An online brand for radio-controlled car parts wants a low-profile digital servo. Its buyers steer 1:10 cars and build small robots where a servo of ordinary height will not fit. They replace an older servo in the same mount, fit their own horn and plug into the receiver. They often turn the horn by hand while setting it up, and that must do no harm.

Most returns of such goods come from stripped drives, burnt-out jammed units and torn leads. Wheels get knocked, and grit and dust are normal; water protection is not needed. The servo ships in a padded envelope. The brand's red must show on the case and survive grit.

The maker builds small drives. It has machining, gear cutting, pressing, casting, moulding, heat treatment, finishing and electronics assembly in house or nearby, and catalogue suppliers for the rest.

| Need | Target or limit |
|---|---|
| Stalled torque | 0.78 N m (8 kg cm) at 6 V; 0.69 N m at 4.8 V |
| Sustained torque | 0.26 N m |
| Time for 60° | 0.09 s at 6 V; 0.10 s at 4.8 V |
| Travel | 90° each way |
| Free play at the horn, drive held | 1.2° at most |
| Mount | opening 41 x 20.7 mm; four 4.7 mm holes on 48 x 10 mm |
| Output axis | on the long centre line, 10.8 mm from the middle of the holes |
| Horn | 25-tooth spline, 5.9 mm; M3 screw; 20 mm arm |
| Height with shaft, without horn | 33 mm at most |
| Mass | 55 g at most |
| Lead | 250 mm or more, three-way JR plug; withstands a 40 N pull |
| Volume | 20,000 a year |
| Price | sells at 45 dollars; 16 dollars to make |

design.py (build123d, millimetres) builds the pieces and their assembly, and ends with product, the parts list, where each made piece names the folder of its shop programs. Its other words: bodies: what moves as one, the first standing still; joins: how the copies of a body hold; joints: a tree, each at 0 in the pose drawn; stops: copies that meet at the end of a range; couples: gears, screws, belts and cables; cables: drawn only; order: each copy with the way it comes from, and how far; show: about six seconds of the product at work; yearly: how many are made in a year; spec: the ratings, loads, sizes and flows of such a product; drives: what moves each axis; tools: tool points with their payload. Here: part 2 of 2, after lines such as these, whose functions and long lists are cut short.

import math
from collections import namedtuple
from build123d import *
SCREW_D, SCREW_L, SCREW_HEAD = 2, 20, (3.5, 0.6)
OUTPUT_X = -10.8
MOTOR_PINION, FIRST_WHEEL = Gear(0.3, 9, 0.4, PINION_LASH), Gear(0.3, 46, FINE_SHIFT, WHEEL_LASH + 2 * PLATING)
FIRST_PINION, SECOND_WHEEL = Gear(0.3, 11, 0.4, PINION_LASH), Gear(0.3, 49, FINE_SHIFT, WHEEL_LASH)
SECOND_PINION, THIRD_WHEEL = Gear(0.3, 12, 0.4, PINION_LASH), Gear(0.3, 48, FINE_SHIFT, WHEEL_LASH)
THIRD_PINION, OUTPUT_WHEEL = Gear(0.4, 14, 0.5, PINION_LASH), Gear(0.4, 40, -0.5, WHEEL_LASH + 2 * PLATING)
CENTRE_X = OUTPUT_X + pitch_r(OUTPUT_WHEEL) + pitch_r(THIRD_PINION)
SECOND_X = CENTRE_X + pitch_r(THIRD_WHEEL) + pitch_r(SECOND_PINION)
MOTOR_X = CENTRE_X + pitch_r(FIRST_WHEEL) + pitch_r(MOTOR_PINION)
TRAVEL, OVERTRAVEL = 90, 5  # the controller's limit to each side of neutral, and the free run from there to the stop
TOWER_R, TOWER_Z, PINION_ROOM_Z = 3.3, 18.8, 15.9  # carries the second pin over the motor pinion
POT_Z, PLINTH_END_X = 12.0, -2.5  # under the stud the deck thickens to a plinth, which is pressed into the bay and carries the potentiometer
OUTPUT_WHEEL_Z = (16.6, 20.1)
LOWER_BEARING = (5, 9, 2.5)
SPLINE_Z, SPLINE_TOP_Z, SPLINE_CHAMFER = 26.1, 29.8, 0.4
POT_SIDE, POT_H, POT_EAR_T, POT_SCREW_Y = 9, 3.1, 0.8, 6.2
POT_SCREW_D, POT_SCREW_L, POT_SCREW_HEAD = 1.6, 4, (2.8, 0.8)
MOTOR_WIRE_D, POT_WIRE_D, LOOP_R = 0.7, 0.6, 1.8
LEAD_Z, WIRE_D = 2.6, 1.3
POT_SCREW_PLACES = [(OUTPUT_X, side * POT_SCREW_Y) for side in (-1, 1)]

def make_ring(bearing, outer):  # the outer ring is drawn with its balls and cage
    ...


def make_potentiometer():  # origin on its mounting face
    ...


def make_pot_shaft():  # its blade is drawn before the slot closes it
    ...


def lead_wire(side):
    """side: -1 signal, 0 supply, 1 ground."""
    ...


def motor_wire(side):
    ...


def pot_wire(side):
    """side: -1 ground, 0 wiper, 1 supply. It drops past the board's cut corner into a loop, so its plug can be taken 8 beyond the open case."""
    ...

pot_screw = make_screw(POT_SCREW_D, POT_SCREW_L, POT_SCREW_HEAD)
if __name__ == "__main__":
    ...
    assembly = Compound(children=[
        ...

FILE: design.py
        Location((OUTPUT_X, 0, OUTPUT_WHEEL_Z[0])) * make_ring(LOWER_BEARING, True),  # Lower bearing outer ring-1
        Location((OUTPUT_X, 0, OUTPUT_WHEEL_Z[0])) * make_ring(LOWER_BEARING, False),  # Lower bearing inner ring-1
        Location((OUTPUT_X, 0, POT_Z)) * make_potentiometer(),  # Potentiometer-1
        Location((OUTPUT_X, 0, POT_Z)) * make_pot_shaft(),  # Potentiometer shaft-1
        *[Location((x, y, POT_Z - POT_EAR_T), (180, 0, 0)) * pot_screw for x, y in POT_SCREW_PLACES],  # Potentiometer screw
    ])


def made(folder, material, finish, **more):
    return {"folder": folder, "material": material, "finish": finish, **more}


def bought(name, material, finish, grams, **more):
    return {"bought": name, "material": material, "finish": finish, "grams": grams, **more}


def forming_thread(diameter, pitch, length):
    return [{"male": True, "d": diameter, "pitch": -pitch, "from": [0, 0, 0], "to": [0, 0, -length]}]


def hinge(name, x, **more):
    return {"name": name, "type": "hinge", "on": "frame", "moves": name, "at": [x, 0, TOWER_Z], "axis": [0, 0, 1], **more}


def mesh(follows, drive, pinion, wheel, between):
    return {"follows": follows, "drive": drive, "ratio": -wheel.teeth / pinion.teeth, "between": between}


def put(*copies, way=1, travel=12):
    return {"put": list(copies), "from": [0, 0, way], "travel": travel}


def group(name, first, *steps):
    return {"group": name, "steps": [{"put": first}, *steps]}


CASE_PLASTIC, GEAR_STEEL = "#1e1e20 plastic", "alloy steel 42CrMo4"
MOTOR_NAME = "coreless DC motor 15 x 12, 6 V, 34500 rpm, 1.7 ohm, 5.7 mN m and 3.5 A stalled"
POT_NAME = "servo potentiometer 5 kohm, 270 deg, 2.5 mm shaft with a split blade"
UPPER_NAME, LOWER_NAME = "ball bearing MR106 6x10x2.5", "ball bearing MR95 5x9x2.5"

product = {
    "name": "Low-profile digital servo",
    "yearly": 20000,
    "pieces": {
        "Top cover": made("top_cover", "PA6-GF30", CASE_PLASTIC),
        "Middle case": made("middle_case", "aluminium 6061-T6", "#d8284a anodised aluminium"),
        "Bottom cover": made("bottom_cover", "PA6-GF30", CASE_PLASTIC),
        "Gear deck": made("gear_deck", "PA6-GF30", CASE_PLASTIC),
        "Strain relief": made("strain_relief", "TPU", "black rubber"),
        "Label": made("label", "PET", "#e02848 plastic"),
        "Board pad": made("board_pad", "foam", "black foam"),
        "Control board": made("control_board", "FR4", "green"),
        "Motor pinion": made("motor_pinion", "brass C360", "brass"),
        "First pinion": made("first_pinion", "brass C360", "brass"),
        "Second wheel": made("second_wheel", "brass C360", "brass"),
        "First wheel": made("first_wheel", "aluminium 7075-T6", "nickel"),
        "Second pinion": made("second_pinion", GEAR_STEEL, "steel"),
        "Third wheel": made("third_wheel", GEAR_STEEL, "steel"),
        "Third pinion": made("third_pinion", GEAR_STEEL, "steel"),
        "Output gear": made("output_gear", GEAR_STEEL, "nickel"),
        "Pin bush": made("pin_bush", "brass C360", "brass"),
        "Deck bush": made("deck_bush", "brass C360", "brass"),
        "Centre pin": bought("needle roller DIN 5402 1.5x11.8", "bearing steel 100Cr6", "steel", 0.16),
        "Second pin": bought("needle roller DIN 5402 1.5x7.8", "bearing steel 100Cr6", "steel", 0.11),
        # Drawn solid and as fitted; it is 1.65 across before it is driven in
        "Stop pin": bought("coiled spring pin ISO 8748 1.5x4, heavy duty", "spring steel", "steel", 0.04),
        "Upper bearing outer ring": bought(UPPER_NAME, "bearing steel 100Cr6", "steel", 0.4),
        "Upper bearing inner ring": bought(UPPER_NAME, "bearing steel 100Cr6", "steel", 0.2),
        "Lower bearing outer ring": bought(LOWER_NAME, "bearing steel 100Cr6", "steel", 0.35),
        "Lower bearing inner ring": bought(LOWER_NAME, "bearing steel 100Cr6", "steel", 0.15),
        "Motor": bought(MOTOR_NAME, "steel DC01", "zinc steel", 13.5),
        "Motor shaft": bought(MOTOR_NAME, "stainless steel 420", "steel", 0.09),
        "Potentiometer": bought(POT_NAME, "PBT-GF30", "dark green plastic", 0.9),
        "Potentiometer shaft": bought(POT_NAME, "brass C360", "brass", 0.35),
        "Case screw": bought("thread-forming screw for plastics 2x20, low pan head with a sealing coat under it, cross recess", "bolt steel 23MnB4", "blackened steel", 0.5,
                             threads=forming_thread(SCREW_D, 0.6, SCREW_L)),
        "Potentiometer screw": bought("thread-forming screw for plastics 1.6x4, low pan head, cross recess", "bolt steel 23MnB4", "zinc steel", 0.08,
                                      threads=forming_thread(POT_SCREW_D, 0.5, POT_SCREW_L)),
        "Seam seal": bought("O-ring 35x0.8, silicone 40 Shore A", "silicone", "black rubber", 0.07),
        "Plug": bought("JR servo plug, 3 crimped sockets at 2.54 mm, 3 A", "PA6", "black plastic", 0.6),
        "Motor socket": bought("board socket Molex Pico-EZmate 78171, 2 ways, 3 A", "PBT-GF30", "black plastic", 0.03),
        "Motor plug": bought("keyed plug Molex Pico-EZmate 78172, 2 crimped contacts, 3 A", "PBT-GF30", "black plastic", 0.02),
        "Potentiometer socket": bought("board socket Molex Pico-EZmate 78171, 3 ways", "PBT-GF30", "black plastic", 0.04),
        "Potentiometer plug": bought("keyed plug Molex Pico-EZmate 78172, 3 crimped contacts", "PBT-GF30", "black plastic", 0.03),
    },
    "bodies": {
        "frame": ["Middle case-1"],
        "output": ["Output gear-1", "Stop pin-1", "Upper bearing inner ring-1", "Lower bearing outer ring-1", "Potentiometer shaft-1"],
        "third gear": ["Third wheel-1", "Third pinion-1"],
        "second gear": ["Second wheel-1", "Second pinion-1"],
        "first gear": ["First wheel-1", "First pinion-1"],
        "rotor": ["Motor shaft-1", "Motor pinion-1"],
    },
    # The board is only seated, and shut in by the bottom cover. The potentiometer's blade is a sprung fit in the output gear.
    "joins": [
        ["Motor-1", "Middle case-1", "glue"],
        ["Label-1", "Top cover-1", "glue"],
        ["Board pad-1", "Bottom cover-1", "glue"],
        ["Motor pinion-1", "Motor shaft-1", "press"],
        *[[f"{gear} pinion-1", f"{gear} wheel-1", "press"] for gear in ("First", "Second", "Third")],
        ["Stop pin-1", "Output gear-1", "press"],
        ["Gear deck-1", "Middle case-1", "press"],
        ["Top cover-1", "Gear deck-1", "press"],
        ["Deck bush-1", "Gear deck-1", "press"],
        ["Centre pin-1", "Deck bush-1", "press"],
        ["Second pin-1", "Gear deck-1", "press"],
        ["Pin bush-1", "Top cover-1", "press"],
        ["Pin bush-2", "Top cover-1", "press"],
        ["Upper bearing outer ring-1", "Top cover-1", "press"],
        ["Lower bearing inner ring-1", "Gear deck-1", "press"],
        *[[f"{lead} socket-1", "Control board-1", "solder"] for lead in ("Motor", "Potentiometer")],
        *[[f"{lead} plug-1", f"{lead} socket-1", "press"] for lead in ("Motor", "Potentiometer")],
    ],
    "joints": [
        hinge("output", OUTPUT_X, range=[-TRAVEL, TRAVEL]),
        hinge("third gear", CENTRE_X),
        hinge("second gear", SECOND_X),
        hinge("first gear", CENTRE_X),
        hinge("rotor", MOTOR_X),
    ],
    "stops": [{"joint": "output", "at": end, "between": ["Stop pin-1", "Top cover-1"]} for end in (-TRAVEL - OVERTRAVEL, TRAVEL + OVERTRAVEL)],
    # The motor drives the output; the couples are listed from the output back to the motor
    "couples": [
        mesh("third gear", "output", THIRD_PINION, OUTPUT_WHEEL, ["Third pinion-1", "Output gear-1"]),
        mesh("second gear", "third gear", SECOND_PINION, THIRD_WHEEL, ["Second pinion-1", "Third wheel-1"]),
        mesh("first gear", "second gear", FIRST_PINION, SECOND_WHEEL, ["First pinion-1", "Second wheel-1"]),
        mesh("rotor", "first gear", MOTOR_PINION, FIRST_WHEEL, ["Motor pinion-1", "First wheel-1"]),
    ],
    # The motor is wound for the ratings at 4.8 V: 0.69 N m, and 60 deg in 0.10 s.
    # At 6 V the controller's current limit sets the stall torque, a third of which is sustained.
    # The controller takes no command beyond its limits, and brakes over the last 15 deg before them, so the motor never drives the pin into a lug.
    "drives": [{"joint": "output", "by": ["Motor-1", "Motor shaft-1"], "rated": 0.26, "peak": 0.78, "speed": 667, "brake": False}],
    "tools": [{"on": "Output gear-1", "at": [OUTPUT_X, 0, SPLINE_TOP_Z], "payload_kg": 4}],
    # Supply: 4.8 to 6 V from the receiver, 2.6 A stalled, in pulses of about 3 A, by the red and brown wires (26 AWG) to J1. Pulling the plug is the only stop.
    # Logic: 3.3 V, 10 mA, from regulator U2, for controller U1 and the potentiometer.
    # Command: the orange wire to J1, through R1 to U1.
    # Motor: bridge Q1 to Q4, which brakes between pulses and has a dead time and an interlock, by socket J3 and the red and black wires (28 AWG).
    # Stall: U1 reads the motor's current at shunt R6 and limits it to 2.8 A. After 1 s over 1 A, which warms the winding by 35 K, it holds the current there: 1.7 W.
    # Potentiometer: three wires to socket J2, its wiper to U1's converter. There is no brake or fan.
    # The lead is one three-core ribbon, drawn as three wires and soldered into the board. No wire crosses a moving joint
    "cables": [
        *[{"d": WIRE_D, "finish": colour, "through": lead_wire(side)} for side, colour in ((-1, "#f58a1f plastic"), (0, "#d81e28 plastic"), (1, "#7a3020 plastic"))],
        *[{"d": MOTOR_WIRE_D, "finish": colour, "through": motor_wire(side)} for side, colour in ((-1, "red plastic"), (1, "black plastic"))],
        *[{"d": POT_WIRE_D, "finish": colour, "through": pot_wire(side)} for side, colour in ((-1, "black plastic"), (0, "white plastic"), (1, "red plastic"))],
    ],
    # All soldering is done on the bench: the lead, with its plug and strain relief, to the board, and the two inner leads to motor and potentiometer
    # Pressing a wheel on closes its pinion's bore, so each of the three gears is then reamed to size and washed before it goes on its pin.
    # The motor is pushed up to the pressed-on deck with its tabs toward the bay, and thin adhesive is then wicked into its seat from below.
    # The potentiometer is set to mid travel, where its own friction holds it. The gears are greased, and neutral is trimmed at the final test
    "order": [
        group("deck", ["Gear deck-1"], put("Deck bush-1"), put("Centre pin-1", "Second pin-1"),
              put("Potentiometer-1", "Potentiometer shaft-1", way=-1), put("Potentiometer screw-1", "Potentiometer screw-2", way=-1)),
        group("motor", ["Motor-1", "Motor shaft-1"], put("Motor pinion-1")),
        group("first", ["First wheel-1"], put("First pinion-1")),
        group("second", ["Second wheel-1"], put("Second pinion-1")),
        group("third", ["Third wheel-1"], put("Third pinion-1", way=-1)),
        group("output", ["Output gear-1"], put("Stop pin-1")),
        group("top", ["Top cover-1"], put("Pin bush-1", "Pin bush-2", way=-1, travel=15),
              put("Upper bearing outer ring-1", "Upper bearing inner ring-1", way=-1, travel=15)),
        group("board", ["Control board-1"], put("Motor socket-1", "Potentiometer socket-1", way=-1)),
        group("bottom", ["Bottom cover-1"], put("Board pad-1")),
        {"put": ["Middle case-1"]},
        put("Seam seal-1", way=-1),
        put("Seam seal-2"),
        put("@deck"),
        put("@motor", way=-1, travel=15),
        put("@first"),
        put("@second"),
        put("Lower bearing outer ring-1", "Lower bearing inner ring-1"),
        put("@output"),
        put("@third"),
        put("@top", travel=20),
        put("@board", way=-1),
        put("Strain relief-1", way=-1),
        put("Motor plug-1", "Potentiometer plug-1", way=-1),
        put("@bottom", way=-1),
        put(*[f"Case screw-{k}" for k in (1, 2, 3, 4)], way=-1, travel=22),
        put("Label-1"),
        put("Plug-1"),
    ],
    "show": [
        {"move": {"output": 60}, "seconds": 1},
        {"move": {"output": -60}, "seconds": 1.5},
        {"move": {"output": TRAVEL}, "seconds": 1.2},
        {"move": {"output": -TRAVEL}, "seconds": 1.5},
        {"move": {"output": 0}, "seconds": 0.8},
    ],
    "spec": {
        "size": [None, None, SPLINE_TOP_Z],
        "grams": 48,
        "volts": 6,
        "loads": [{"joint": "output", "newton_metres": 0.78}, {"on": "Output gear-1", "newtons": 39, "way": [0, 1, 0], "at": [OUTPUT_X, 0, SPLINE_TOP_Z]}],
        "mates": [["Output gear-1", "M3"]],
    },
}
